**Background**

A supplier of small 10 kV substations needs an oil-filled, hermetically sealed distribution transformer of 250 kVA. It feeds streets, farms and workshops from a fenced or locked station, outdoors, and is seldom visited. Buyers compare tenders on price and losses, so cost matters a great deal. About 1,500 units a year are expected.

**Goals**

- Turn 10 kV into 400 V, three-phase, 50 Hz, group Dyn11, with the ratio within 0.5 %.
- Offer ±5 % in steps of 2.5 %, set by hand from outside with the unit dead.
- Lose at most 650 W at no load, and 3,600 W more at full load.
- Run for 25 years without upkeep of the oil. The oil must not meet the air, and excess pressure must be let out.
- Let one person read the oil level, change a thermometer, and sample or drain the oil without opening the tank.

**Constraints**

- Air from −25 to +40 °C; rise at full load at most 60 K in the top oil and 65 K in the windings.
- High-voltage insulation: 28 kV for one minute, 75 kV impulse.
- Impedance 3.5 to 5 %; a dead short at the low-voltage terminals for 2 s does no harm.
- At most 1,250 mm long, 850 mm wide and 1,400 mm high, standing on its base.
- At most 1,050 kg with oil. It is lifted complete by crane and lashed down on a truck.
- Foundation bolts M16 on 550 × 550 mm. It must also roll lengthwise and crosswise on a 550 mm gauge.
- Bushings fit tank holes to EN 50180 (12 kV, 250 A) and EN 50386 (1 kV, 630 A), with terminals M12 and M20. Earth bolt M12.

**Design reasoning**

## What the ratings ask for

The line currents are 14.4 A and 361 A. In delta, an HV coil carries 8.3 A. A short at 4 % impedance draws 361 / 0.04 = 9 kA. At full load on a hot day the mean oil is near 85 °C; dead in winter it is at −25 °C. About 166 litres of oil then change by some 13 litres, and a sealed tank must find that room.

## Where the oil's swelling goes, and three other choices

| Question | Chosen | Alternative at the brief's limits | Why it loses |
|---|---|---|---|
| Room for swelling | Tank full of oil, thin fins that flex | Rigid tank with a gas cushion | To stay under 0.25 bar while 5.4 litres of oil rise into it and it warms from 40 to 85 °C, the gas needs about 63 litres. On 880 × 400 mm that is 180 mm more height: 1,427 mm, over the limit |
| Conductor | Aluminium, about 128 kg | Copper of equal resistance, about 258 kg | Dearer, and some 1,080 kg in the same core |
| Core clamps | Beech with glass-epoxy rods | Steel channels | HV leads must stay 30 mm from earthed steel. The one that lies on the clamp, and the row outside it, would move out by that much: a tank 30 mm wider with some 23 litres more oil |
| Active part | Hung from the cover | Fixed in the tank, cover fitted later | 25 lead joints (3 HV, 4 LV, 18 tap) would have to be made under a closed cover |

## Core and coils

The stepped limb, 120 × 166 mm, has 180 cm² of sheet, 175 cm² net. With 36 LV turns, 231 V gives 6.42 V a turn and 6.42 / (4.44 × 50 × 0.0175) = 1.65 T.

The LV coil is one foil, 450 × 0.65 mm: 292 mm² at 1.2 A/mm². The HV coil has 1,560 turns of 2.8 × 2.12 mm wire at the middle tap, and 39 turns a step. It is wound in two sections of six layers each. An even number of layers brings both ends out at the top, and the six tap leads rise in the duct between the sections.

Between LV and HV lie 12 mm with a 2 mm barrier in the middle; the two oil ducts also cool the coils. HV to yoke is 30 mm. The coils are rounded rectangles. Their extra ducts lie only at the ends, outside the core's window, so they don't lengthen the core.

## A tank that breathes

The side walls have 14 fins each, 150 mm deep, and the end walls 8, 100 mm deep, all of 1 mm sheet. They give about 10 m², so 3,760 W leave at 376 W/m². They should take up 3.1 litres for each 0.1 bar, an estimate still to be tested. Sealed at 40 °C, the tank then runs from −0.26 bar, cold, to +0.18 bar, hot. The relief valve opens at 0.25 bar.

The price is stress. A fin face held along both edges bears 0.026 × 150² / (2 × 1²) = 293 MPa when cold, above the 235 MPa at which S235 yields. So the side walls are of HC420LA, which yields at 420 MPa. Thicker sheet would flex less and raise the pressure.

The thin walls can't carry the unit, so an 8 mm tray, corner posts and an angle rim do. Nor can they stand a full vacuum: the tank is filled in a vacuum chamber.

## Changing taps without opening the oil

Eighteen fixed contacts stand on a circle under the cover, six a phase. Three sprung rings on one rotor each bridge two neighbours. The shaft passes the cover through an O-ring. The knob lifts by 9 mm and must be clear of the dial before it turns freely; its pin drops into the dial at each 18° step. Between taps it stands 7.5 mm high, so a wrong setting shows.

## Keeping 10 kV off the cover

The HV bushings stand at a pitch of 200 mm. Their caps are 50 mm across, which leaves 150 mm between live metal; about 175 mm remain down to the clamp studs. This class needs 120 mm. On the LV side a slit joins the four holes, so no closed ring of magnetic steel surrounds one phase. It is filled with stainless steel.

## Materials and processes at 1,500 a year

| Pieces | Material | Process | What it asks of the shape |
|---|---|---|---|
| Fin walls | 1 mm sheet: HC420LA at the sides, S235 at the ends | Corrugated | One pitch and depth a wall; box-shaped fin ends |
| Tray, cover | S235, 8 and 5 mm | Laser, brake | Straight bends, open corners on the cover |
| Rim, posts, channels | S235 | Sawn; rim and channels drilled | Constant sections |
| Core | Grain-oriented steel, 0.27 mm | Sheared, stacked | Straight mitred strips, laps of 8 mm |
| Coils | Aluminium, paper | Wound | Rounded corners |
| Clamps, yoke ties | Beech | Sawn, routed, drilled | Straight bars |
| Insulators | Porcelain | Turned or pressed, glazed, fired | Play for shrinkage round the flange |
| Switch base, drive plate, knob | PBT-GF30 | Injection moulded | Draft, even walls |
| Bushing claws, 18,000 a year | Aluminium A380 | Die cast | Draft, cored hole |
| Roller wheels | Cast iron | Cast, turned | Drafted hollows |

Bought: relief valve, level indicator, cable lugs, glass-epoxy rods and nuts, O-rings and fasteners.

## Order of assembly

1. Weld, leak-test and paint the tank. Weld and paint the cover, then fit bushings and switch.
2. Stack the core in its lower clamps, band the limbs, lower the coils and wedge them.
3. Lace in the top yoke, fit the upper clamps, and draw the coils tight with the tie rods.
4. Dress the HV leads into their grooves while all is open from above.
5. Hang the active part from the cover, bolt on the leads, check the ratio on every tap, dry it, and tighten again, with the yoke ties packed up to suit.
6. Lower it into the tank, where rubber pads under its feet bear most of its weight. Bolt the cover down on stops that squeeze the 8 mm gasket to 6 mm.
7. Fill, bleed the bushings, seal at 40 °C, test, and stow the rollers.

## Check against the brief

| Target | Verdict |
|---|---|
| Ratio within 0.5 % | Met: 1,560 / 36 = 43.33 against 43.30, and equally close at the end taps. The leads give Dyn11 if all coils are wound in one sense: 2U then follows 1U − 1V, 30° ahead of 1U. The ratio check has to confirm it |
| ±5 % by hand | Met: 39 / 1,560 = 2.5 % a step, five taps |
| No-load loss 650 W | To be tested; estimate 560 W |
| Load loss 3,600 W | To be tested. Mean turns of 0.64 and 0.93 m give about 2,800 W in the windings at 75 °C; with stray loss, some 3,200 W |
| Rises of 60 and 65 K | To be tested |
| 28 kV, 75 kV impulse | To be tested; clearances as above. Clamps drawn down by their full 10 mm would bring the tap leads within 20 mm of the top yoke. So ten slotted sheets of 1 mm pressboard lie on each end of a yoke tie, under the bolt's head, and one goes beneath the tie for each millimetre that the clamps come down: the 30 mm stay. Two bends in each lead to the tie open from 13.5 to some 25 mm radius, and give the 2 × 0.43 × 11.6 = 10 mm that it needs |
| Impedance 3.5 to 5 % | To be tested; estimate 4.4 % |
| Short for 2 s | Heating met: from 105 °C, about 30 K in the foil, 40 K in the HV wire and 65 K in the 40 × 5 mm LV bars lead to 170 °C at most, and aluminium may reach 200 °C. Forces to be tested |
| Sealed for 25 years, −25 to +40 °C | To be tested, and the main risk; a relief valve lets out excess pressure. A paint system that keeps the 1 mm sheet from rusting through outdoors is still to be specified |
| Level, thermometer, sampling, draining | Met: indicator, dry pocket, and a valve worked by hexagon keys, to be opened only with the oil warm, as a cold tank would draw in air. To drain the dead unit, a bleed screw is taken out of an HV cap once the flow has stopped: 0.1 litres of air a second through its way of 3 × 2 mm need under 10 mbar, and the oil's head of 0.9 m gives 77 at first. On the floor stay 0.87 m × 0.27 m × 5.5 mm = 1.3 of the 166 litres |
| Size | Met: 1,094 × 727 × 1,247 mm, against 1,250 × 850 × 1,400 mm |
| Mass 1,050 kg | To be weighed; estimate 950 kg |
| Lifting, lashing | To be tested. Each lug takes 4.7 kN on 39 × 8 mm, 15 MPa; four corner loops take the straps |
| Base and rolling | Base and crosswise rolling met: holes on 550 × 550 mm; each roller bolts on in either direction. Lengthwise not shown: the wheel stands across its channel, and clears the flanges by only 2 mm, of which the peg's play can take 1 mm and the rolled channel's tolerances the rest. So the fork must be made 5 mm longer, which leaves about 5 mm |
| Terminals, earth | Met: M12 studs in 74 mm tank holes, M20 studs in 45 mm ones, and an M12 bolt on the earth tab |
| Cost | Not costed; the price at 1,500 a year, with the dearer side walls, must be worked out before release |

The weak spot is the side fins. S235 would pass its yield at both ends of the temperature range, and at the relief pressure the oil's head brings the fins to about 350 MPa, where its whole section would yield. The side walls are therefore folded from 1 mm HC420LA, with a yield of at least 420 MPa. It flexes as S235 does, so the pressures stay, and 350 / 420 = 83 % of yield; but it is dearer and harder to fold. When cold, each face bows in by some 2.3 mm, to make up the 7.9 litres that the oil has shrunk, and leaves about 1.4 mm of the 6 mm oil way. A fin that cracks spills hot oil. The tank stays low, but the first one must pass a pressure cycling test of some 9,000 daily swings before the series starts.

design.py (build123d, millimetres) builds the pieces and their assembly, and ends with product, the parts list, where each made piece names the folder of its shop programs. Its other words: bodies: what moves as one, the first standing still; joins: how the copies of a body hold; joints: a tree, each at 0 in the pose drawn; after: joints that move first; holds_by: the pair that keeps a setting, or hand, or load; stops: copies that meet at the end of a range; followers: pushed along until they touch; springs: their two ends; cables: drawn only; order: each copy with the way it comes from, and how far; show: about six seconds of the product at work; comes_out: pulls right out; yearly: how many are made in a year; spec: the ratings, loads, sizes and flows of such a product; tools: tool points with their payload; harnesses: wires and cables with their ends, holds and runs, cut to length; fills: oil, gas, sand, potting or vacuum in a vessel, not drawn. Part 1 of 5:

FILE: design.py
"""Sealed oil-filled distribution transformer, 250 kVA, 10/0.4 kV, Dyn11. The LV side faces -y."""
from math import atan2, ceil, cos, degrees, radians, sin, sqrt, tan

from build123d import *


# ---------------------------------------------------------------- sizes

# Ratings
RATED_VA, HV_VOLTS, LV_VOLTS = 250000, 10000, 400

# Standard fasteners, by thread
PITCH = {4: 0.7, 5: 0.8, 6: 1, 8: 1.25, 10: 1.5, 12: 1.75, 16: 2, 20: 2.5}
FLATS = {6: 10, 8: 13, 10: 16, 12: 18, 16: 24, 20: 30}
HEAD_H = {8: 5.3, 10: 6.4, 12: 7.5, 16: 10}
NUT_H = {6: 5.2, 10: 8.4, 12: 10.8, 16: 14.8}
BRASS_NUT_H, BRASS_FLATS, THIN_NUT_H = {12: 10, 20: 16}, {12: 19, 20: 30}, 9
WASHER = {6: (6.4, 12), 12: (13, 24), 20: (21, 37)}
WASHER_T = {6: 1.6, 12: 2.5, 20: 3}
LOCK_D, LOCK_T = {5: 9.2, 6: 11.8, 10: 18.1, 12: 21, 16: 27.4, 20: 33.6}, {5: 1.2, 6: 1.6, 10: 2.2, 12: 2.5, 16: 3.5, 20: 4}
WIDE_WASHER_T, BRASS_WASHER_T, CONICAL_T = {10: 2.5, 12: 3}, 2, {12: 3, 20: 2.5}
CLEAR = {6: 6.6, 8: 9, 10: 11, 12: 13.5, 16: 18, 20: 21}
FINE, RELIEF_W, RELIEF_DEPTH = 1.5, 3, 1.15  # pitch of plugs and necks, and the relief under a plug's head
DRILL_POINT = 0.3  # its length, as a share of the drill's diameter
ROOT_R, CAST_ROOT_R = 1, 0.5  # in the corners of mouldings, and of die castings
O_RING_ROOT_D, O_RING_CORD, O_RING_GROOVE_W = 18, 2.5, 3.4  # for O-ring 18 x 2.5 in a bore of 22
EPOXY_NUT_H, EPOXY_WASHER_D, EPOXY_WASHER_T, EPOXY_HOLE_D = {8: 8, 16: 16}, 40, 4, 17  # glass-epoxy nuts, and the washer and hole for a rod M16
SQUEEZED = 0.8  # a flat seal's seat, as a share of its free thickness

# Base
GAUGE = 550
CHANNEL_W, CHANNEL_H, CHANNEL_L = 120, 52, 670
CHANNEL_T, CHANNEL_FLANGE_T, CHANNEL_ROOT_R, CHANNEL_TOE_R = 5, 7.5, 7, 3
PEG_CIRCLE_R, PEG_HOLE_D, PEG_D, PEG_L = 30, 8, 6, 10
TOW_SLOT_L, TOW_SLOT_W, TOW_SLOT_Y, TOW_SLOT_Z = 30, 16, 90, 14

# Tank; X and Y sizes are halves
TANK_X, TANK_Y = 440, 200
TRAY_FLOOR_Y, TRAY_KNEE_Z, TRAY_TOP = 138, 155, 182
TRAY_T, TRAY_BEND_R = 8, 12  # thick, so that its edge doesn't turn under the fins
END_PLATE_T, END_PLATE_Z = 4, 50
STIFFENER_W, STIFFENER_T = 30, 10
WALL_T, WALL_LAP = 1, 8
CORNER_LEG, CORNER_T = 35, 4
FIN_Z, FIN_H, FIN_GAP, FIN_EDGE_R, FIN_END_R, FIN_ROOT_R = 181, 700, 6, 2.5, 1.5, 2
SEAM_W, SEAM_INSET, LAP_SEAM_W = 6, 4, 5  # the weld bead down each corner, and the one along each lap
SEAM_H = 0.4  # dressed nearly flush
FIN_W = FIN_GAP + 2 * WALL_T
SIDE_FINS, SIDE_PITCH, SIDE_DEPTH = 14, 60, 150
END_FINS, END_PITCH, END_DEPTH = 8, 45, 100
SIDE_WALL_L, END_WALL_L = 2 * (TANK_X + WALL_T), 2 * TANK_Y
SIDE_TIP, END_TIP = TANK_Y + WALL_T + SIDE_DEPTH, TANK_X + WALL_T + END_DEPTH
ROD_D, ROD_INSET, SIDE_ROD_L, END_ROD_L = 6, 3, 800, 335
RIM_LEG, RIM_T, RIM_TOP = 45, 5, 926
RIM_X, RIM_Y = TANK_X - RIM_T + RIM_LEG, TANK_Y - RIM_T + RIM_LEG
CORNER_H = RIM_TOP - RIM_LEG - TRAY_TOP
STOP, STOP_INSET = 6, 2
INNER_STOP_INSET, GASKET_INSET, GASKET_W, GASKET_T, GASKET_CORNER_R = 38, 26.5, 10, 8, 3  # insets from the rim's edge
BOLT_X, BOLT_Y, BOLTS_ALONG, BOLTS_ACROSS, BOLT_HOLE_D = 462, 222, 11, 6, 12
LOOP_D, LOOP_R, LOOP_LEG, LOOP_DROOP = 10, 21, 35, 36
LOOP_FOOT, LOOP_KNEE_R = 35, 15
GUARD_W, GUARD_DEPTH, GUARD_Z, GUARD_H = 80, 40, 1, 117
GUARD_T = 5  # one wall thickness and no root fillet
GUARD_NOTCH_W = 20  # in the rear flange, for the nozzle
DRAIN_Z, DRAIN_W, DRAIN_FOOT, DRAIN_H, DRAIN_WAY_D, DRAIN_FEED_Z, DRAIN_HOLE_D = 63, 32, 45, 40, 9, 7, 12  # the valve's seat, and heights from it
DRAIN_AXIS = 20  # from the end plate: the plug's collar stands 9 and the seal's bore 11 from it, clear of a fillet weld of 3
DRAIN_THREAD, DRAIN_TAPPED, DRAIN_BORE, DRAIN_O_RING_D, DRAIN_LEAD_IN, DRAIN_SEAL_T = 16, (3, 22), 18, 14, 1.5, 2
NOZZLE_D, NOZZLE_L, NOZZLE_BARB_D, NOZZLE_BARB_L = 14, 22, 15.5, 5  # for a hose of 14
OUTLET_Z, OUTLET_D, OUTLET_SINK, OUTLET_L, OUTLET_BORE = -31, 16, 4, 53, 9  # the nozzle's height from the seat, its socket, length and bore
MOUTH_THREAD, MOUTH_PITCH, MOUTH_TAPPED, MOUTH_PLUG_L, MOUTH_SEAL_T = 10, 1, 10, 8, 1  # the nozzle is shut by a screw plug, DIN 908
MOUTH_OUT = 360 * MOUTH_PLUG_L / MOUTH_PITCH
DRAIN_WAY_L = DRAIN_WAY_D / 2 + 1 - OUTLET_Z
PLUG_COLLAR_D, PLUG_COLLAR_T, PLUG_D, PLUG_LAND, PLUG_SHANK_L, PLUG_NOSE_D, PLUG_O_RING_Z = 22, 2, 17.8, 13.5, 21, 12.5, -10.3
KEY_FLATS, KEY_L, KEY_PILOT_D, KEY_PILOT_L = 8.1, 7, 8.2, 8  # for a hexagon key 8, ISO 2936
PLUG_L = DRAIN_H - SQUEEZED * DRAIN_SEAL_T
OPEN_TURNS, PLUG_TURNS = 4, 12  # to open the valve, and to take the plug out
SPIGOT_PLAY = 0.5  # of a welded boss in its hole
TAB_Y, TAB_Z, TAB_L, TAB_W, TAB_T, TAB_HOLE = 110, 67, 40, 45, 4, 22
HOLDER_W, HOLDER_H, HOLDER_DEPTH, HOLDER_T = 150, 110, 16, 1.5
HOLDER_Z = FIN_Z + FIN_H - ROD_INSET - (ROD_D + HOLDER_H) / 2
PLATE_W, PLATE_H, PLATE_T, RIVET_D, RIVET_HOLE_D, RIVET_DX, RIVET_DZ = 147, 106, 0.8, 3, 3.2, 135, 94

# Rollers, stowed on their carrier
WHEEL_D, WHEEL_W, WHEEL_RIM, WHEEL_WEB, WHEEL_FILLET, WHEEL_DRAFT, WHEEL_CHAMFER, HUB_D, HUB_W = 130, 40, 12, 12, 8, 2, 1, 42, 51
AXLE_D, AXLE_L, AXLE_CHAMFER, AXLE_BORE, SPLIT_PIN_D, SPLIT_PIN_X = 19.8, 82, 1, 20, 4, 33
FORK_W, FORK_H, FORK_L, FORK_T, FORK_AXLE, FORK_PITCH = 60, 80, 116, 4, 87, 103
CARRIER_Y, CARRIER_Z, CARRIER_T, CARRIER_L, EAR_W, EAR_TIP = -203, 95, 4, 490, 32, 22
ANGLE_W, ANGLE_L, ANGLE_H, ANGLE_T = 40, 86, 60, 4

# Cover and its fittings
COVER_T, COVER_BEND_R, COVER_CORNER_R, SKIRT_H, SKIRT_NOTCH = 5, 5, 3, 30, 57
COVER_Z = RIM_TOP + STOP
DECK = COVER_Z + COVER_T
LUG_X, LUG_W, LUG_H, LUG_T, LUG_CORNER, EYE_W, EYE_H = 406, 70, 90, 8, 10, 31, 52
BEAM_X, BEAM_W, BEAM_T, BEAM_R, BEAM_L = 400, 40, 4, 6, 370  # square tube under each lug
NECK_X, NECK_Y, NECK_D, NECK_H, NECK_HOLE_D, NECK_THREAD, NECK_SEAL_T = 355, 125, 42, 28, 38, 30, 3
NECK_TOP = DECK + NECK_H + SQUEEZED * NECK_SEAL_T
BEAD, BEAD_LAND = 3, 0.5  # the flare at the foot of a welded boss
POCKET_AT, POCKET_D, POCKET_H, POCKET_CAP_H = (-322, -125), 27, 28, 12
WELL_D, WELL_BORE, WELL_L, POCKET_THREAD = 18, 12, 85, 16
WELL_FLOOR, POCKET_THREAD_L, POCKET_CORE_L, POCKET_PLUG_L, FITTING_THREAD_L = 7, 15, 18, 12, 14
VALVE_FLATS, VALVE_BODY_H, VALVE_SEAT_D, VALVE_SEAT_H, VALVE_CAP_D, VALVE_H, VALVE_LIFT = 40, 10, 32, 13, 38, 18, 3
DOME_D, DOME_H, DOME_NUT_D, DOME_NUT_H, MARKER_H, FLOAT_RISE = 31, 52, 49, 14, 18, 30
LEVEL_TICKS, LEVEL_TICK_W = (19, 43), 1  # lowest and highest oil level
MARKER_D, MARKER_STEP, FLUTES, FLUTE_R = (20, 14), 11, 8, 5
FLOAT_D, FLOAT_H, FLOAT_Z, FLOAT_STEM_D, OIL_WAYS, OIL_WAY_D, OIL_WAY_R = 26, 40, -16, 5, 3, 4, 8
SEALING_BOLT_L, WIRE_HOLE, SEAL_REACH, WIRE_TAIL, WIRE_D, WIRE_BEND_R = 45, 40, (11, 32), 10, 1, 12

# HV bushings, EN 50180, 12 kV 250 A; heights from the cover's face
HV_Y, HV_PITCH, HV_HOLE_D, HV_STUD_CIRCLE, HV_STUD_L = 138, 200, 74, 123, 60
SEAT_T = 4
SEAT = SQUEEZED * SEAT_T
HV_FLANGE_D, HV_FLANGE_TOP, HV_FOOT_D, HV_BODY_D, HV_SHED_D, HV_HEAD_D, HV_TOP = 104, 26, 77, 72, 140, 43, 237
HV_SHED_Z, HV_SHED_RISE, HV_SHED_LIP, HV_TOP_SHED_D, HV_NECK_D, HV_HEAD_H = (80, 186), (25, 29), 8, 136, 47, 5
HV_SHANK_D, HV_SHANK_L, HV_BORE, HV_THROAT_D, HV_THROAT_L, HV_FUNNEL_L, HV_DRIP_D, HV_UNDERCUT = 70, 50, 32, 14, 20, 10, (120, 116), 4
HV_CAP_D, HV_CAP_H, HV_CAP_LIP, CAP_BOSS_R, CAP_BOSS_W, CAP_BOSS_H, CAP_BOSS_LEAN, HV_STEM_TOP = 50, 22, 3, 23, 12, 18, 0.9, 310
HV_CAP_OUTSIDE = [(HV_CAP_D / 2, -HV_CAP_LIP), (HV_CAP_D / 2 - 1.5, 8, 9), (12, 14, 7), (11, HV_CAP_H)]
HV_CAP_SEAT_D, CAP_GASKET_D, CAP_GASKET_T, CAP_ROOM_H = HV_HEAD_D + 1.5, (25, 44), 2, 9
HV_CAP_INSIDE = [(HV_CAP_SEAT_D / 2, -HV_CAP_LIP), *[(d / 2, SQUEEZED * CAP_GASKET_T) for d in (HV_CAP_SEAT_D, HV_THROAT_D)], (HV_THROAT_D / 2, CAP_ROOM_H)]
STEM_O_RING_Z, STEM_GROOVE_D, STEM_GROOVE_W = 12, 16, 3  # for O-ring 12 x 2.5
STEM_PLAIN = 7  # the HV stem is plain so far above its O-ring
VENT_Z, VENT_FACE_Y, VENT_FACE_D, VENT_TAP_L, VENT_SCREW_L, VENT_SEAL_T = 7, 22, 8.5, 8, 6, 1  # the bleed screw M4 in the cap's boss
HV_STEM_END, HV_DISC_D, HV_DISC_T, HV_DISC_SPIGOT_D, HV_DISC_SPIGOT_H, OIL_HOLE_D, OIL_HOLE_R, OIL_HOLES = -88, 50, 5, 31, 4, 3, 12.5, 3
RING_TOP, RING_H, RING_T, RING_D, LOBE_D = 41, 11, 2, 134, 28
FLANGE_PLAY = 2  # of the ring and the claws round the unground flange, which strays 3% in firing
RING_BORE, CLAW_HEEL = HV_FLANGE_D + 2 * FLANGE_PLAY, (HV_STUD_CIRCLE - HV_FLANGE_D) / 2 - FLANGE_PLAY
CLAW_Z, CLAW_FOOT_D, CLAW_W, CLAW_L, CLAW_WAIST = 13, 16, 28, 18.6, 3
CLAW_TOE, CLAW_TOE_W, CLAW_RIB_T, CLAW_DRAFT = 19, 13, 6, 3
CLAW_FOOT, CLAW_TOP = CLAW_Z - HV_FLANGE_TOP, RING_TOP - RING_T - HV_FLANGE_TOP
STEM_SEAL_T, STEM_SEAL_ROOM, STEM_SEAL_D, STEM_SEAL_BORE, STEM_HOLE = 6, 5, 31, 35, {12: 12.2, 20: 20.5}
STEM_SEAL_HOLE = 18.5  # cut small, so that the squeezed seal still grips the LV stem
STEM_CHAMFER = {12: 1.2, 20: 1.6}
# Each stem has a square collar, which lies under a cushion in a square pocket of its porcelain
COLLAR_W, COLLAR_H, COLLAR_R, CUSHION_T, CUSHION_SLIT, BRAZE_PLAY = {12: 20, 20: 32}, 16, 2, 2, 3, 0.1
COLLAR_POCKET_W, COLLAR_POCKET_H = {12: 21, 20: 33.5}, {12: 16, 20: 10}
LUG_PALM_T, LUG_REACH, LUG_BARREL_D, LUG_BORE_L = 1.5, 36, 8, 13

# LV bushings, EN 50386, 1 kV 630 A
LV_Y, LV_PITCH, LV_HOLE_D = -132, 110, 45
LV_D, LV_HEAD_D, LV_TOP, LV_CAP_H, LV_STEM_TOP = 70, 44, 66, 14, 181
LV_FOOT_TOP, LV_CONE_Z, LV_CONE_D, LV_SHED_Z, LV_SHED_D, LV_SHED_LIP = 17, 20, (64, 54), 47, 68, 5
LV_CAP_OUTSIDE = [(LV_HEAD_D / 2, 0), (LV_HEAD_D / 2 - 0.5, 5.5, 3), (17.5, 10, 3), (17, LV_CAP_H)]
LV_BORE, LV_SPIGOT_D, LV_SPIGOT_L, LV_LOWER_H, LV_PAD_T, LV_STEM_END = 23, 42, 18, 36, 2, -82
LV_POCKET_TOP = COLLAR_POCKET_H[20] - COVER_T - LV_PAD_T - LV_LOWER_H
PALM_TOP = DECK + LV_POCKET_TOP - CUSHION_T - COLLAR_H

PACKETS = [(120, 102), (110, 126), (90, 148), (70, 160), (50, 166)]  # sheet width, and the stack out to that packet
LIMB_PITCH, YOKE_PITCH, YOKE_Z = 282, 600, 138
LAP, BOOK_T = 8, 13  # the sheets overlap at each mitre; they change sides pair by pair, and are drawn in thicker books
CORE_W, CORE_STACK = PACKETS[0][0], PACKETS[-1][1]
CORE_MID, TOP_YOKE_Z = YOKE_Z + YOKE_PITCH / 2, YOKE_Z + YOKE_PITCH
BAND_W, BAND_T, BANDS, BAND_PITCH = 25, 0.5, 3, 180
PAD_L, PAD_H, PAD_T = 120, 70, 3
YOKE_BAND_X = 100

# The frame is of oven-dried beech and glass-epoxy rods: no earthed steel stands near the HV coils and leads, and the clamps take the place of oil that would swell
CLAMP_Y, CLAMP_W = CORE_STACK / 2 + PAD_T, 45  # a clamp's back, and its thickness under the studs' washers
LOWER_CLAMP_L, LOWER_CLAMP_W, CLAMP_SOLE_W, CLAMP_KNEE = 800, 100, 47, 18  # it follows the tray; heights on a clamp are from its yoke's middle
UPPER_CLAMP_L, CLAMP_CROWN = 850, 45
CLAMP_TOP, TIE_Y = TOP_YOKE_Z + CLAMP_CROWN, CLAMP_Y + CLAMP_W / 2
NUT_SINK_D, NUT_NOTCH, BAR_NOTCH = 42, (50, 45), (50, 20)  # a notch's width and depth
CROSS_X, CROSS_L, TIE_X, TIE_L, TIE_TAIL = 365, 340, LIMB_PITCH / 2, 770, 45
PRESS_TRAVEL = 10  # the tie rods can draw the upper clamps so much further down the yoke
HANGER_W, HANGER_T, HANGER_H, HANGER_HEEL, HANGER_TIP, HANGER_BEND_R, HANGER_HOLE_D = 40, 8, 57, 44, 22, 12, 20
HANGER_Z, HANGER_STUD_L, HANGER_STUD_TAIL = COVER_Z - BEAM_W - HANGER_H, 180, 35
FOOT_W, FOOT_L, FOOT_PLAY, FOOT_GROOVE_W = 140, 270, 2, 12
FOOT_GROOVE_DEPTH = LAP / 2 + 0.5
FOOT_SCREW_D, FOOT_SCREW_L, FOOT_SCREW_X, FOOT_PILOT_D, FOOT_PILOT_L = 8, 70, 35, 5.6, 50
FOOT_PAD_D, FOOT_PAD_T, FOOT_PAD_Y = 30, 10, 50
GUIDE_W, GUIDE_T, GUIDE_H, GUIDE_PLAY = 30, 10, 32, 1
FLOOR = CHANNEL_H + TRAY_T
FOOT_Z = FLOOR + SQUEEZED * FOOT_PAD_T
FOOT_H, FOOT_SEAT, CLAMP_SOLE = 25, YOKE_Z - CORE_W / 2 - FOOT_Z, FOOT_Z - YOKE_Z

# LV bars and links meet in square laps, with one bolt M12
BAR_W, BAR_T, BAR_BEND_R, BAR_EDGE_R, STAR_X = 40, 5, 9, 2, 42
LINK_T, LINK_FOIL, LINK_BOW, LINK_BOW_H, LINK_BEND_R = 4, 0.2, 18, 36, 8

# Coils: rounded rectangles. Each winding is in two sections, with an oil duct between them at each end, outside the core's window.
# A layer is given by its two distances from the LV coil's eye, the number of end ducts inside it, and its bulge over the LV finish bar at the -y end.
EYE_X, EYE_Y, EYE_R, WRAP_T = 126, 182, 40, 1
LV_INNER, LV_OUTER, BARRIER = (0, 13.5, 0, 0), (13.5, 27, 1, 0), (32, 34, 1, BAR_T)
HV_INNER, HV_WRAP, HV_OUTER, HV_OUTER_WRAP = (39, 55, 1, BAR_T), (55, 56, 1, BAR_T), (56, 72, 2, BAR_T), (72, 73, 2, BAR_T)
PACK_H, LV_H, HV_H = 470, 450, 420
PACK_Z, PACK_TOP = CORE_MID - PACK_H / 2, CORE_MID + PACK_H / 2
LV_RING_H, HV_RING_H = (PACK_H - LV_H) / 2, (PACK_H - HV_H) / 2
LV_TURNS, LV_FOIL, HV_TURNS, TAP_TURNS = 36, 0.65, 1560, 39  # HV turns at the middle tap
# An HV section has six layers of 137 turns, so that both its ends are at the top. With grade 2 enamel and 0.4 of paper between layers it is 410 high and builds 15.7.
HV_WIRE, ENAMEL = (2.8, 2.12), 0.17
TAP_DROP = TAP_TURNS * (HV_WIRE[0] + ENAMEL)
DUCT, END_DUCT, STICK_W, SIDE_STICK_Y, END_STICK_X, CORNER_STICK_T, CORNER_STICK_ANGLE, GLUE_LINE = 5, 4, 8, 37, 15, 3, 51, 0.1
EDGE_STICK_ANGLE = 40  # where the duct beside the finish bar is as deep as a stick is wide
CHANNEL_STICK_ANGLE = 3  # the two sticks beside the tap leads lie so far round the corners
DUCT_TIPS, DUCT_TIP_R = (152, 112), 12
SIDE_PACKING_W, END_PACKING_W, PACKING_TIP_T, PACKING_TAPER_L, PACKING_PLAY = 80, 40, 0.8, 4, 0.2
BAND_GROOVE_W, BAND_GROOVE_DEPTH = 30, 0.6
WEDGE_L, WEDGE_TIP_T, WEDGE_SLOPE = 370, 2, 0.01
SIDE_PACKING_T, END_PACKING_T = (EYE_X - CORE_W) / 2 - WRAP_T - PACKING_PLAY, (EYE_Y - CORE_STACK) / 2 - BAR_T - WRAP_T
WEDGE_GAP, WEDGE_HEAD_T = END_PACKING_T + BAR_T, WEDGE_TIP_T + WEDGE_SLOPE * WEDGE_L
BANDS_Z = [PACK_H / 2 + (k - (BANDS - 1) / 2) * BAND_PITCH for k in range(BANDS)]  # from the foot of the coil pack
SHIELD_W, SHIELD_T = 180, 3
BLOCK_W, BLOCK_L, BLOCK_H, BLOCK_X, BLOCK_Y = 30, 86, 15, 60, 121
CLAMP_FACE = PACK_Z - BLOCK_H - YOKE_Z  # from a yoke's middle to the face of its clamps that bears on the blocks

# Leads; the Y sizes are the faces toward the core
START_Y, START_Z, FINISH_Y, FINISH_Z, STAR_Z, LINK_Z = 146, PACK_TOP + 20, 163, PACK_TOP + 9, CLAMP_TOP - 40, CLAMP_TOP + 40
NEUTRAL_Y = START_Y + BAR_T
RAIL_L, RAIL_Y, RAIL_T, RAIL_BOLT_Y, LV_RAIL_W, HV_RAIL_W, BAR_SLOT_W = UPPER_CLAMP_L, CLAMP_Y, 15, 142, 100, 70, 6
RAIL_TOP = CLAMP_TOP + RAIL_T
STRAP_X, STRAP_W, STRAP_T, STRAP_BEND_R, STRAP_LEG = -265, 24, 0.5, 1.5, 58
STRAP_Y, STRAP_Z = PACKETS[2][1] / 2, RAIL_TOP + WIDE_WASHER_T[12]
STRAP_RUN, STRAP_REACH = BEAM_X + STRAP_X, TIE_Y - STRAP_Y

# HV leads. They are laid in from the rear and from above, and are held in grooves that squeeze their paper when the cleat lands
LEAD_MM2, FLEX_MM2 = 6, 16  # the winding's aluminium wire, and the stranded copper to a bushing
TAP_LEAD_D, LEAD_D = 4.8, 5.4  # over 1 of crepe paper, and over the sleeve that a coil's start and finish have as well
LEAD_BEND_R, FLEX_BEND_R = 13.5, 20.5  # on the centre line
LEAD_HOLE_D, LEAD_PITCH, PAIR_PITCH, LEAD_SQUEEZE = 7, 8, 10, 0.3  # the pitches of the tap leads, and of the two coil ends under a splice
TAP_GROOVE, LEAD_GROOVE = (5, TAP_LEAD_D - LEAD_SQUEEZE), (6, LEAD_D - LEAD_SQUEEZE)  # width and depth
COIL_END_X, EXIT_INSET, TAP_INSET = 40, 5.5, 4.5  # a coil's start leaves by the inner face of its inner section, its finish by the outer face of its outer one
BATTEN_L, BATTEN_T, BATTEN_H, BATTEN_CLEAT_T, BATTEN_NOTCH = 820, 36, 24, 10, (20, 20)  # a notch's width and depth
BATTEN_STUDS_X, BATTEN_STUD_L, STAY_STUD_L, STUD_HOLE_D, STUD_DEPTH = (-320, -248, -45, 45, 165, 248, 350), 80, 50, 8.2, 24
CLAMP_REAR, BATTEN_Z = CLAMP_Y + CLAMP_W, CLAMP_TOP - BATTEN_H / 2
BATTEN_FACE = CLAMP_REAR + BATTEN_T
LANE_Y = BATTEN_FACE - LEAD_D / 2  # the outer lane, in which the coils' ends rise
LEAN_Z = (PACK_TOP + 8, PACK_TOP + 28)  # a lead leans over to its lane from the first height, and a tap lead is there at the second
FAN_Z, FAN_TURN = RAIL_TOP + 14, 35  # the middle coil's tap leads fan out from this height; the first turns so far behind its lug
LOW_RUN, HIGH_RUN = PACK_TOP + 39, PACK_TOP + 45  # the levels of the coils' ends in the outer lane, and of the delta's long side on the clamp
STAY_W, STAY_T, STAY_TIP, STAY_STUD, STAYS_X = 30, 15, 11, 17, (-245, -100, 45, 190)  # its tip and its stud from the groove
SPLICE_X, SPLICE_Z = LIMB_PITCH - HV_PITCH + COIL_END_X + PAIR_PITCH / 2, RAIL_TOP + 20  # a corner of the delta, from its bushing: the right coil's finish rises straight
YOKE_TIES_X, YOKE_TIE_W, YOKE_TIE_T, YOKE_TIE_RECESS = (-220, -100, 220), 30, 30, (190, PRESS_TRAVEL + BAND_T)
CLEAT_T, CLEAT_BOLT_Y, CLEAT_BOLT_L, CLEAT_TIP = 15, 80, 55, 18
TIE_PACKING_W = 32  # it lies in the stepped end of a yoke tie, and is as thick as the clamps' travel
YOKE_TIE, CLEAT = (YOKE_TIE_T, [CLEAT_BOLT_Y, RAIL_BOLT_Y]), (CLEAT_T, [CLEAT_BOLT_Y])  # thickness, and y of the bolts
CLEAT_Z = RAIL_TOP + YOKE_TIE_T

# Tap switch; heights from the cover's face
SWITCH_AT, KNOB_D, KNOB_TOP, KNOB_EDGE_R = (75, 10), 58, 78, 14
TAP_STEP, TAPS, KNOB_LIFT = 18, 5, 9
TAP_END = TAP_STEP * (TAPS - 1) / 2
KNOB_Z, KNOB_WALL, KNOB_HUB_Z, KNOB_HUB_L, KNOB_HUB_D, KNOB_WELL_D = 9, 3, 30, 13, 18, 21
INDEX_R, PIN_D, PIN_L, PIN_Z, PIN_CHAMFER, PIN_POINT, KNURL_L = 32, 4, 24, 0.5, 0.5, 1.7, 8
PIN_HOLE_D = 3.97  # drill 5/32 inch
STOP_R, STOP_PIN_D, STOP_PIN_L = 27.5, 6, 24
WINDOW_H, WINDOW_DRAFT, FLARE_R, FLARE_W = STOP_PIN_L + 1 - KNOB_Z, 0.6, 33, 10  # the stop pin's gap in the knob's rim
DIAL_D, DIAL_T, DIAL_CORNER_R, INDEX_HOLE_D, INDEX_RAMP_D, TICK_R, SWITCH_NUT_H = 90, 8, 2.5, 4.2, 9.8, (38, 44), 12
SWITCH_NECK_D, SWITCH_FLAT, SWITCH_NECK_TOP, SWITCH_BORE, SWITCH_LIP_D, SWITCH_LIP_T, SWITCH_FLATS = 30, 13, 26, 22, 16.2, 23, 36
SWITCH_THREAD, REGISTER_TOP, DIAL_FIT, COVER_FIT = 24, DIAL_T - 0.5, 0.1, 0.2  # the fits are taken from the root of the drafted neck
SWITCH_SEAT, DRAFT = -COVER_T - SEAT, 0.75  # degrees, on the mouldings
SHUT_OFF = 4  # degrees, on the edges of a gap in a moulded wall, where the mould's halves shut on each other
DISC_D, DISC_Z, DISC_T, CONTACT_HOLE_D, SWITCH_SEAT_D, BELL_D, BELL_WALL = 130, -55, 4.5, 6.2, 50, 67, 3.5
SQUARE_W, SQUARE_H, SQUARE_PLAY = 10.5, 2.5, 0.4  # each contact's square neck lies in a pocket of the disc
FENCE_R, FENCE_H, FENCE_SLOT_W, FENCE_SLOT_H = 61.5, 20, 5.5, 4  # the fence round the contacts has a slot for each lug
SHAFT_D, SHAFT_END, SHAFT_TOP, SHAFT_NECK_D, DRIVE_D, DRIVE_FLATS, O_RING_Z, CROSS_PIN_Z = 21.9, -71, 68, 16, 12, 7.96, -3, -47
DRIVE_HOLE = (8, 12.1, 1)  # broached in the knob: across the flats, along them, corner radius
SHAFT_SHOULDER, SHAFT_CHAMFER, SHAFT_TAP_L, SHAFT_CORE_L = SWITCH_NECK_TOP - SWITCH_LIP_T - 0.3, 0.8, 15, 18
O_RING_GROOVE, PLUG_GROOVE = [(d / 2, z - O_RING_GROOVE_W / 2, z + O_RING_GROOVE_W / 2)
                              for d, z in ((O_RING_ROOT_D, O_RING_Z), (DRAIN_O_RING_D, PLUG_O_RING_Z))]  # radius, from, to
CLIP_GROOVE = (6, SWITCH_NECK_TOP, SWITCH_NECK_TOP + 1.35)  # for DIN 6799 12
CONTACT_R, CONTACT_D, CONTACT_L, CONTACT_STUD_L, LUG_STUD_L, SECTORS = 55, 10, 17, 15, 12, (210, 90, 330)
TAP_LUG_T, TAP_LUG_REACH, TAP_LUG_H = 1.5, 13, 16
BRIDGE_D, BRIDGE_T, BRIDGE_H, BRIDGE_TRAVEL, POST_R, POST_D, POST_POCKET = 28, 2, 12, 1.5, 36.7, 20, 12
SPRING_SEAT_R = POST_R - POST_POCKET / 2
ROTOR_D, ROTOR_T, PLUNGER_D, PLUNGER_L, PLUNGER_HOLES_D, PLUNGER_HEAD_D, PLUNGER_HEAD_H, PLUNGER_DOME_R = 97, 3, 3.9, 15, (4, 7), 6.9, 8, 6
CROSS_PIN_L, KNOB_WASHER_T, KNOB_SCREW_L, KNOB_PLUG_H = 28, 1.5, 16, 3
SWITCH_SEAL_D, SEAT_RIM_T = 43, 1.5
ROTOR_TOP = DISC_Z - BRIDGE_H - 1
BRIDGE_R = CONTACT_R * cos(radians(TAP_STEP / 2)) - sqrt(((BRIDGE_D + CONTACT_D) / 2) ** 2 - (CONTACT_R * sin(radians(TAP_STEP / 2))) ** 2)
PLUNGER_R = BRIDGE_R + BRIDGE_D / 2 - BRIDGE_T - PLUNGER_HEAD_H
PLUNGER_RIM_H = PLUNGER_HEAD_H - PLUNGER_DOME_R + sqrt(PLUNGER_DOME_R ** 2 - (PLUNGER_HEAD_D / 2) ** 2)
CONTACT_SPRING = {"wire": 0.9, "outer": 6.4, "active_coils": 6, "free_length": 14, "fitted_length": PLUNGER_R - SPRING_SEAT_R}
KNOB_SPRING_Z, ROTOR_HUB_H = KNOB_HUB_Z + KNOB_HUB_L, CROSS_PIN_Z - ROTOR_TOP + 7
KNOB_SPRING = {"wire": 1.4, "outer": 16, "active_coils": 6, "free_length": 33, "fitted_length": SHAFT_TOP - KNOB_SPRING_Z}

SIDES = (-1, 1)
LIMBS_X = [k * LIMB_PITCH for k in (-1, 0, 1)]
HV_X = [k * HV_PITCH for k in (-1, 0, 1)]
LV_X = [(k - 1.5) * LV_PITCH for k in range(4)]  # three phases, then the neutral
FORKS_X = [(k - 1.5) * FORK_PITCH for k in range(4)]
# An HV coil's start comes from its inner section and its finish from its outer one; its six taps come from the two in turn, so that each contact ring joins them.
# The tapped turns lie in the two layers that face the rear duct, and their leads rise in it.
TAPS_X = [(k - TAPS / 2) * LEAD_PITCH for k in range(TAPS + 1)]
EYE_FLAT, HV_COIL_TOP = EYE_X - 2 * EYE_R, CORE_MID + HV_H / 2
TAPS_Y = (EYE_Y / 2 + HV_INNER[1] + END_DUCT + TAP_LEAD_D / 2, EYE_Y / 2 + HV_OUTER[0] + 2 * END_DUCT - TAP_LEAD_D / 2)
ENDS_Y = [EYE_Y / 2 - EYE_R + ducts * END_DUCT + sqrt((EYE_R + distance) ** 2 - (COIL_END_X - EYE_FLAT / 2) ** 2)
          for distance, ducts in ((HV_INNER[0] + EXIT_INSET, 1), (HV_OUTER[1] - EXIT_INSET, 2))]
EXITS = [(-COIL_END_X, ENDS_Y[0], HV_COIL_TOP), *[(x, TAPS_Y[k % 2], HV_COIL_TOP - TAP_INSET - k // 2 * TAP_DROP) for k, x in enumerate(TAPS_X)], (COIL_END_X, ENDS_Y[1], HV_COIL_TOP)]
PHASES = "WVU"  # seen from the HV side they read U, V, W
COIL_AMPS, LINE_AMPS = (round(k * RATED_VA / 3 / HV_VOLTS * HV_TURNS / (HV_TURNS - TAPS // 2 * TAP_TURNS), 1) for k in (1, sqrt(3)))  # at the lowest tap
SPLICES_X = [x + SPLICE_X for x in HV_X]
BATTEN_GROOVES = {TAP_GROOVE: [limb + x for limb in LIMBS_X for x in TAPS_X], LEAD_GROOVE: [x + s * PAIR_PITCH / 2 for x in SPLICES_X for s in SIDES]}
# An outer coil's tap leads cross the yoke ties each in line with its lug
CLEAT_GROOVES_Y = [SWITCH_AT[1] + (CONTACT_R + TAP_LUG_REACH) * sin(radians(SECTORS[0] + (k - TAPS / 2) * TAP_STEP)) for k in range(TAPS + 1)]
LEAD_STUDS = [*[(x, BATTEN_Z - TOP_YOKE_Z) for x in BATTEN_STUDS_X], *[(x, HIGH_RUN + STAY_STUD - TOP_YOKE_Z) for x in STAYS_X]]  # x and z on the upper clamp
STARS_X = [limb + STAR_X for limb in LIMBS_X]  # the bolts of the star point
# Each link: its bolt's x from the stem and z from the palm, and the y of the bar's face from the stem
LINKS = [*[(limb - stem, LINK_Z - PALM_TOP, -FINISH_Y - BAR_T - LV_Y) for limb, stem in zip(LIMBS_X, LV_X)], (0, STAR_Z - PALM_TOP, -NEUTRAL_Y - BAR_T - LV_Y)]
BAR_SLOTS = [*[(x, y + BAR_T / 2) for y in (START_Y, FINISH_Y) for x in LIMBS_X], (-LV_X[3], NEUTRAL_Y + BAR_T + LINK_T / 2)]
# Each bar, from the foil's lower edge: the y of its face at the coil and at the riser, the z of its crank and of its top
FOIL_Z = CORE_MID - LV_H / 2
START_BAR = (EYE_Y / 2 - BAR_T, START_Y, START_Z - FOIL_Z, RAIL_TOP + 3 - FOIL_Z)
FINISH_BAR = (EYE_Y / 2 + LV_OUTER[1] + END_DUCT, FINISH_Y, FINISH_Z - FOIL_Z, LINK_Z + BAR_W / 2 - FOIL_Z)
# The notches across a clamp's underside (x, width, depth), and each rail's width and holes (x, y, diameter), of which the first four go on through the upper clamp
LOWER_NOTCHES = [(s * x, *size) for x, size in ((TIE_X, NUT_NOTCH), (LIMB_PITCH, (FOOT_W + FOOT_PLAY, FOOT_H))) for s in SIDES]
UPPER_NOTCHES = [(x, *BAR_NOTCH) for x in (-BEAM_X, *LIMBS_X, BEAM_X)]
LV_RAIL, HV_RAIL = [(width, [*[(s * x, TIE_Y, d) for x, d in ((TIE_X, EPOXY_HOLE_D), (BEAM_X, CLEAR[12])) for s in SIDES], *[(side * x, RAIL_BOLT_Y, CLEAR[8]) for x in YOKE_TIES_X]])
                    for side, width in zip(SIDES, (LV_RAIL_W, HV_RAIL_W))]
FOOT_SCREWS_X = [s * LIMB_PITCH + k * FOOT_SCREW_X for s in SIDES for k in SIDES]
BOLTS_X = [BOLT_X * (2 * k / (BOLTS_ALONG - 1) - 1) for k in range(BOLTS_ALONG)]
BOLTS_Y = [BOLT_Y * (2 * k / (BOLTS_ACROSS - 1) - 1) for k in range(BOLTS_ACROSS)]
RIM_HOLES = [(x, s * BOLT_Y) for s in SIDES for x in BOLTS_X] + [(s * BOLT_X, y) for s in SIDES for y in BOLTS_Y[1:-1]]
SIDE_RIM, END_RIM, RIM_HOLE_Y = (TANK_X - RIM_T, BOLTS_X), (TANK_Y - RIM_T, BOLTS_Y), BOLT_Y - TANK_Y + RIM_T

# ---------------------------------------------------------------- sketches and plain forms

UP = (Align.CENTER, Align.CENTER, Align.MIN)
DOWN = (Align.CENTER, Align.CENTER, Align.MAX)
OUT = (Align.CENTER, Align.MIN, Align.MIN)
ALONG_X, ALONG_Y = (0, 90, 0), (90, 0, 0)


def profile(plane, *corners):
    """A closed outline through corners (u, v), or (u, v, radius) where it is rounded."""
    with BuildSketch(plane) as outline:
        Polygon(*[corner[:2] for corner in corners], align=None)
        for u, v, radius in (corner for corner in corners if len(corner) == 3):
            fillet(outline.vertices().sort_by_distance((u, v, 0))[0], radius)
    return outline.sketch


def mirrored(half):
    """The corners of an outline that is the same on both sides of u = 0."""
    return [*half, *[(-u, *rest) for u, *rest in reversed(half)]]


def turned(*corners):
    """A round piece from its half section (r, z)."""
    with BuildPart() as piece:
        revolve(profile(Plane.XZ, *corners), Axis.Z)
    return piece.part


def ring(bore, outside, height):
    with BuildPart() as piece:
        with BuildSketch():
            Circle(outside / 2)
            Circle(bore / 2, mode=Mode.SUBTRACT)
        extrude(amount=height)
    return piece.part


def hexagon_chamfer(flats):
    """The radii at which a hexagon's chamfer begins and ends, and its height."""
    start, corner = flats / 2 - 0.2, flats / sqrt(3) + 0.1
    return start, corner, (corner - start) * tan(radians(30))


def hexagon(flats, height):
    """A hexagon with chamfered corners, standing on z = 0."""
    start, corner, drop = hexagon_chamfer(flats)
    with BuildPart() as piece:
        with BuildSketch():
            RegularPolygon(flats / 2, 6, major_radius=False)
        extrude(amount=height)
        revolve(profile(Plane.XZ, (0, 0), (start, 0), (corner, drop), (corner, height - drop), (start, height), (0, height)), Axis.Z, mode=Mode.INTERSECT)
    return piece.part


def plug_shank(d, length):
    """A fine thread toward -z, with its lead and its relief."""
    r, root = d / 2, d / 2 - RELIEF_DEPTH
    return turned((0, -length), (root, -length), (r, RELIEF_DEPTH - length), (r, -RELIEF_W), (root, -RELIEF_W), (root, 0), (0, 0))


def drilled(d, depth):
    """A blind hole from z = 0 down, with the drill's point."""
    return turned((0, 0), (d / 2, 0), (d / 2, -depth), (0, -depth - DRILL_POINT * d))


def coil_shell(layer, height):  # turns and layer paper are drawn as one solid
    """A layer of the coil pack."""
    near, far, ducts, bulge = layer
    with BuildPart() as piece:
        with BuildSketch(), Locations((0, -bulge / 2)):
            for distance, mode in ((far, Mode.ADD), (near, Mode.SUBTRACT)):
                RectangleRounded(EYE_X + 2 * distance, EYE_Y + 2 * (distance + ducts * END_DUCT) + bulge, EYE_R + distance, mode=mode)
        extrude(amount=height)
    return piece.part


def keyed_hole(plane, fit):
    """The hole for the switch's neck and its two flats."""
    with BuildSketch(plane) as hole:
        Circle(SWITCH_NECK_D / 2 + fit)
        Rectangle(2 * (SWITCH_FLAT + fit), 2 * SWITCH_NECK_D, mode=Mode.INTERSECT)
    return hole.sketch


# ---------------------------------------------------------------- tank

def make_base_channel():
    outer, inner = CHANNEL_W / 2, CHANNEL_W / 2 - CHANNEL_FLANGE_T
    half = [(outer, CHANNEL_H), (outer, 0), (inner, 0, CHANNEL_TOE_R), (inner, CHANNEL_H - CHANNEL_T, CHANNEL_ROOT_R)]
    with BuildPart() as piece:
        extrude(profile(Plane.XZ, *mirrored(half)), CHANNEL_L / 2, both=True)
        # a roller's bolt, and four holes for its peg, which sets it lengthwise or crosswise
        with Locations(*[(0, s * GAUGE / 2, CHANNEL_H) for s in SIDES]):
            Hole(CLEAR[16] / 2)
            with PolarLocations(PEG_CIRCLE_R, 4):
                Hole(PEG_HOLE_D / 2)
        with BuildSketch(Plane.YZ):
            with Locations(*[(s * TOW_SLOT_Y, TOW_SLOT_Z) for s in SIDES]):
                SlotOverall(TOW_SLOT_L, TOW_SLOT_W)
        extrude(amount=CHANNEL_W, both=True, mode=Mode.SUBTRACT)
    return piece.part

def make_tray():
    knee, top, inner, outer = TRAY_KNEE_Z - CHANNEL_H, TRAY_TOP - CHANNEL_H, TRAY_BEND_R, TRAY_BEND_R + TRAY_T
    slope = atan2(knee, TANK_Y - TRAY_FLOOR_Y)
    half = [(TRAY_FLOOR_Y, 0, outer), (TANK_Y, knee, outer), (TANK_Y, top), (TANK_Y - TRAY_T, top),
            (TANK_Y - TRAY_T, knee + TRAY_T * tan(radians(45) - slope / 2), inner), (TRAY_FLOOR_Y - TRAY_T * tan(slope / 2), TRAY_T, inner)]
    with BuildPart() as piece:
        extrude(profile(Plane.YZ, *mirrored(half)), TANK_X - END_PLATE_T, both=True)
    return piece.part


def make_end_plate():
    with BuildPart() as piece:
        Box(END_PLATE_T, 2 * TANK_Y, TRAY_TOP - END_PLATE_Z, align=UP)
    return piece.part


def make_drain_end_plate():
    with BuildPart() as piece:
        add(make_end_plate())
        with Locations((0, 0, DRAIN_Z + DRAIN_FEED_Z - END_PLATE_Z)):
            Cylinder(DRAIN_HOLE_D / 2, END_PLATE_T, rotation=ALONG_X, mode=Mode.SUBTRACT)
    return piece.part


def make_end_stiffener():
    """Welded on edge inside an end plate, behind the wall's seam, and to both sides of the tray: it keeps the plate from bowing under the fins."""
    with BuildPart() as piece:
        Box(STIFFENER_W, 2 * (TANK_Y - TRAY_T), STIFFENER_T)
    return piece.part


def fin_body(depth, inset):  # the corrugator shuts a fin's ends at their full width and doesn't pinch them
    """All that lies within a fin's outside (inset 0) or within its inside, on a strip of the wall."""
    face = WALL_T - inset
    with BuildPart() as body:
        with Locations((0, face, WALL_LAP + inset)):
            Box(FIN_W - 2 * inset, depth, FIN_H - 2 * inset, align=OUT)
        fillet(body.edges().filter_by(Axis.Z).group_by(Axis.Y)[-1], FIN_EDGE_R - inset)
        ends = body.edges().filter_by_position(Axis.Y, face + 1, 2 * depth).group_by(Axis.Z)
        fillet(ends[0] + ends[-1], FIN_END_R - inset)
        with Locations((0, face - WALL_T)):
            Box(3 * FIN_W, WALL_T, FIN_H + 2 * WALL_LAP, align=OUT)
        strip = body.faces().filter_by(Plane.XZ).sort_by(Axis.Y)[1]
        fillet(strip.inner_wires()[0].edges(), FIN_ROOT_R + inset)
    return body.part


def bead(width, length):
    """A weld bead along z, which stands toward +y."""
    with BuildPart() as seam:
        with BuildSketch():
            with BuildLine():
                toes = Line((-width / 2, 0), (width / 2, 0))
                ThreePointArc(toes @ 1, (0, SEAM_H), toes @ 0)
            make_face()
        extrude(amount=length / 2, both=True)
    return seam.part


def fin_wall(length, count, pitch, depth):
    """Hollow fins toward +y, open to the oil."""
    fin, oil, seam = fin_body(depth, 0), fin_body(depth, WALL_T), bead(LAP_SEAM_W, length - 4 * SEAM_INSET)
    with BuildPart() as piece:
        Box(length, WALL_T, FIN_H + 2 * WALL_LAP, align=OUT)
        with GridLocations(pitch, 0, count, 1):
            add(fin)
            add(oil, mode=Mode.SUBTRACT)
        with Locations(*[Location((0, WALL_T, z), ALONG_X) for z in (SEAM_W / 2, FIN_H + 2 * WALL_LAP - SEAM_W / 2)]):
            add(seam)
    return piece.part


def make_side_wall():
    seam = bead(SEAM_W, FIN_H + 2 * WALL_LAP)
    with BuildPart() as piece:
        add(fin_wall(SIDE_WALL_L, SIDE_FINS, SIDE_PITCH, SIDE_DEPTH))
        with Locations(*[(s * (SIDE_WALL_L / 2 - SEAM_INSET), WALL_T, WALL_LAP + FIN_H / 2) for s in SIDES]):
            add(seam)
    return piece.part


def make_end_wall():
    return fin_wall(END_WALL_L, END_FINS, END_PITCH, END_DEPTH)


def fin_rod(length):
    with BuildPart() as piece:
        Cylinder(ROD_D / 2, length, rotation=ALONG_X)
    return piece.part


def make_side_fin_rod():
    return fin_rod(SIDE_ROD_L)


def make_end_fin_rod():
    return fin_rod(END_ROD_L)


def rim_angle(half_heel, holes):
    """Angle 45 x 45 x 5 along x, mitred, with its heel on the axis and its flange toward +y. The corner holes are drilled in the welded frame."""
    with BuildPart() as piece:
        extrude(profile(Plane.YZ, (0, 0), (0, -RIM_LEG), (RIM_T, -RIM_LEG), (RIM_T, -RIM_T), (RIM_LEG, -RIM_T), (RIM_LEG, 0)), half_heel + RIM_LEG, both=True)
        extrude(profile(Plane.XY, *mirrored([(half_heel, 0), (half_heel + RIM_LEG, RIM_LEG)])), RIM_LEG, both=True, mode=Mode.INTERSECT)
        with Locations(*[(x, RIM_HOLE_Y) for x in holes]):
            Hole(BOLT_HOLE_D / 2)
    return piece.part


def make_side_rim():
    return rim_angle(*SIDE_RIM)


def make_end_rim():
    return rim_angle(*END_RIM)


def make_corner_post():  # the end walls' edges don't fold round it
    """An angle from the tray to the rim, stitch-welded inside each corner. It backs the corner seam, and takes the walls' thrust and the lift."""
    with BuildPart() as piece:
        extrude(profile(Plane.XY, (0, 0), (CORNER_LEG, 0), (CORNER_LEG, CORNER_T), (CORNER_T, CORNER_T), (CORNER_T, CORNER_LEG), (0, CORNER_LEG)), CORNER_H)
    return piece.part


def stop_bar(half_length):
    """One runs inside the gasket and one outside the cover bolts: the gasket is held in, and is squeezed by a quarter when the cover lands on both."""
    with BuildPart() as piece:
        Box(2 * half_length, STOP, STOP, align=UP)
    return piece.part


def make_side_stop_bar():
    return stop_bar(RIM_X - STOP_INSET)


def make_end_stop_bar():
    return stop_bar(RIM_Y - STOP_INSET - STOP)


def make_inner_side_stop_bar():
    return stop_bar(RIM_X - INNER_STOP_INSET)


def make_inner_end_stop_bar():
    return stop_bar(RIM_Y - INNER_STOP_INSET - STOP)


def loop_corners():
    """The loop's toe, knee and shoulder on the foot along -x; the other half is their mirror image in x = y."""
    knee = Vector(-sqrt(2) * LOOP_R, 0, 0)
    leg = Vector(cos(radians(LOOP_DROOP)) / sqrt(2), cos(radians(LOOP_DROOP)) / sqrt(2), -sin(radians(LOOP_DROOP)))
    return knee - (LOOP_FOOT, 0, 0), knee, knee + leg * LOOP_LEG


def make_lashing_loop():
    """It straddles a corner of the tank, with a foot in the root of each rim."""
    toe, knee, shoulder = near = loop_corners()
    far = [Vector(corner.Y, corner.X, corner.Z) for corner in near]
    with BuildPart() as piece:
        with BuildLine() as path:
            FilletPolyline(*near, radius=LOOP_KNEE_R)
            TangentArc(shoulder, far[-1], tangent=shoulder - knee)
            FilletPolyline(*reversed(far), radius=LOOP_KNEE_R)
        with BuildSketch(Plane.YZ.offset(toe.X)):
            Circle(LOOP_D / 2)
        sweep(path=path.wire())
    return piece.part


def make_drain_guard():
    with BuildPart() as piece:
        with BuildSketch():
            Rectangle(GUARD_DEPTH, GUARD_W, align=(Align.MAX, Align.CENTER))
            Rectangle(GUARD_DEPTH - GUARD_T, GUARD_W - 2 * GUARD_T, align=(Align.MAX, Align.CENTER), mode=Mode.SUBTRACT)
        extrude(amount=GUARD_H)
        with BuildSketch(Plane.XZ):
            with Locations((0, DRAIN_Z + OUTLET_Z - GUARD_Z)):
                SlotCenterToCenter(2 * DRAIN_AXIS, GUARD_NOTCH_W)
        extrude(amount=-GUARD_W, mode=Mode.SUBTRACT)
    return piece.part


def make_foot_guide():
    """Its slope leads a core foot down into its place, and it keeps the foot there on the road."""
    with BuildPart() as piece:
        extrude(profile(Plane.XZ, (0, 0), (GUIDE_T, 0), (GUIDE_T, GUIDE_H), (0, GUIDE_H - GUIDE_T)), GUIDE_W / 2, both=True)
    return piece.part


def drain_bore(thread):
    """The valve's inside, from its mouth down to the seat; thread: the radius at which the thread is drawn."""
    bore, core, (low, high) = DRAIN_BORE / 2, (DRAIN_THREAD - FINE) / 2, DRAIN_TAPPED
    run_out = [(thread, low), (core, low)] if thread > core else []
    return [(bore + DRAIN_LEAD_IN / 2, DRAIN_H), (bore, DRAIN_H - DRAIN_LEAD_IN), (bore, high), (thread, high), *run_out, (core, 0), (DRAIN_WAY_D / 2, 0)]


def make_drain_socket():
    """The body of a valve, welded to the end plate by its +x face: the oil comes in there, and leaves under the seat by the nozzle in the +y face."""
    with BuildPart() as piece:
        with Locations((DRAIN_AXIS - DRAIN_W / 2, 0, -DRAIN_FOOT)):
            Box(DRAIN_W, DRAIN_W, DRAIN_FOOT + DRAIN_H, align=UP)
        add(turned((0, DRAIN_H), *drain_bore(DRAIN_THREAD / 2), (0, 0)), mode=Mode.SUBTRACT)
        add(drilled(DRAIN_WAY_D, DRAIN_WAY_L), mode=Mode.SUBTRACT)
        with Locations((0, 0, DRAIN_FEED_Z)):
            Cylinder(DRAIN_WAY_D / 2, DRAIN_W, rotation=ALONG_X, align=UP, mode=Mode.SUBTRACT)
        with Locations(Plane((0, DRAIN_W / 2, OUTLET_Z), z_dir=(0, 1, 0))):
            add(drilled(OUTLET_BORE, DRAIN_W / 2), mode=Mode.SUBTRACT)
            Hole(OUTLET_D / 2, OUTLET_SINK)
    return piece.part


def make_drain_nozzle():
    """It reaches out through the guard's rear flange, so that a hose goes on straight and lies along the floor."""
    r, barb, bore, neck = NOZZLE_D / 2, NOZZLE_BARB_D / 2, OUTLET_BORE / 2, OUTLET_L - NOZZLE_BARB_L
    return turned((bore, 0), (barb, 0), (barb, OUTLET_L - NOZZLE_L), (r, OUTLET_L - NOZZLE_L), (r, neck), (barb, neck), (barb, neck + 1), (r, OUTLET_L),
                  (MOUTH_THREAD / 2, OUTLET_L), (MOUTH_THREAD / 2, OUTLET_L - MOUTH_TAPPED), (bore, OUTLET_L - MOUTH_TAPPED))


def make_drain_plug():
    """It stands upright, so that a hexagon key reaches it from above the guard. Its collar lands on the body when its nose has squeezed the gasket."""
    root, low, high = PLUG_GROOVE
    with BuildPart() as piece:
        Cylinder(PLUG_D / 2, PLUG_LAND, align=DOWN)
        revolve(profile(Plane.XZ, (root, low), (PLUG_D, low), (PLUG_D, high), (root, high)), Axis.Z, mode=Mode.SUBTRACT)
        with Locations((0, 0, -PLUG_LAND)):
            add(plug_shank(DRAIN_THREAD, PLUG_SHANK_L))
        Cylinder(PLUG_NOSE_D / 2, PLUG_L, align=DOWN)
        Cylinder(PLUG_COLLAR_D / 2, PLUG_COLLAR_T, align=UP)
        with BuildSketch(Plane.XY.offset(PLUG_COLLAR_T)):
            RegularPolygon(KEY_FLATS / 2, 6, major_radius=False)
        extrude(amount=-KEY_L, mode=Mode.SUBTRACT)
        with Locations((0, 0, PLUG_COLLAR_T)):
            add(drilled(KEY_PILOT_D, KEY_PILOT_L), mode=Mode.SUBTRACT)
    return piece.part


def make_drain_gasket():
    return ring(DRAIN_WAY_D, DRAIN_THREAD - FINE, DRAIN_SEAL_T)


def make_earth_tab():
    with BuildPart() as piece:
        with BuildSketch() as plan:
            Rectangle(TAB_L, TAB_W, align=(Align.MAX, Align.CENTER))
            fillet(plan.vertices().group_by(Axis.X)[0], 3)
        extrude(amount=TAB_T)
        with Locations((-TAB_HOLE, 0)):
            Hole(CLEAR[12] / 2)
    return piece.part


def make_plate_holder():
    """Its upper flange is welded under the fin rod; the lower one only leans on two fin tips, and leaves the fins free to breathe."""
    h, t, d = HOLDER_H / 2, HOLDER_T, HOLDER_DEPTH
    with BuildPart() as piece:
        extrude(profile(Plane.YZ, (0, -h, 2 * t), (d, -h), (d, t - h), (t, t - h, t), (t, h - t, t), (d, h - t), (d, h), (0, h, 2 * t)), HOLDER_W / 2, both=True)
        with Locations(Plane.XZ), GridLocations(RIVET_DX, RIVET_DZ, 2, 2):
            Hole(RIVET_HOLE_D / 2)
    return piece.part


def make_rating_plate():
    with BuildPart() as piece:
        with BuildSketch():
            RectangleRounded(PLATE_W, PLATE_H, 2)
        extrude(amount=PLATE_T)
        with GridLocations(RIVET_DX, RIVET_DZ, 2, 2):
            Hole(RIVET_HOLE_D / 2)
    return piece.part
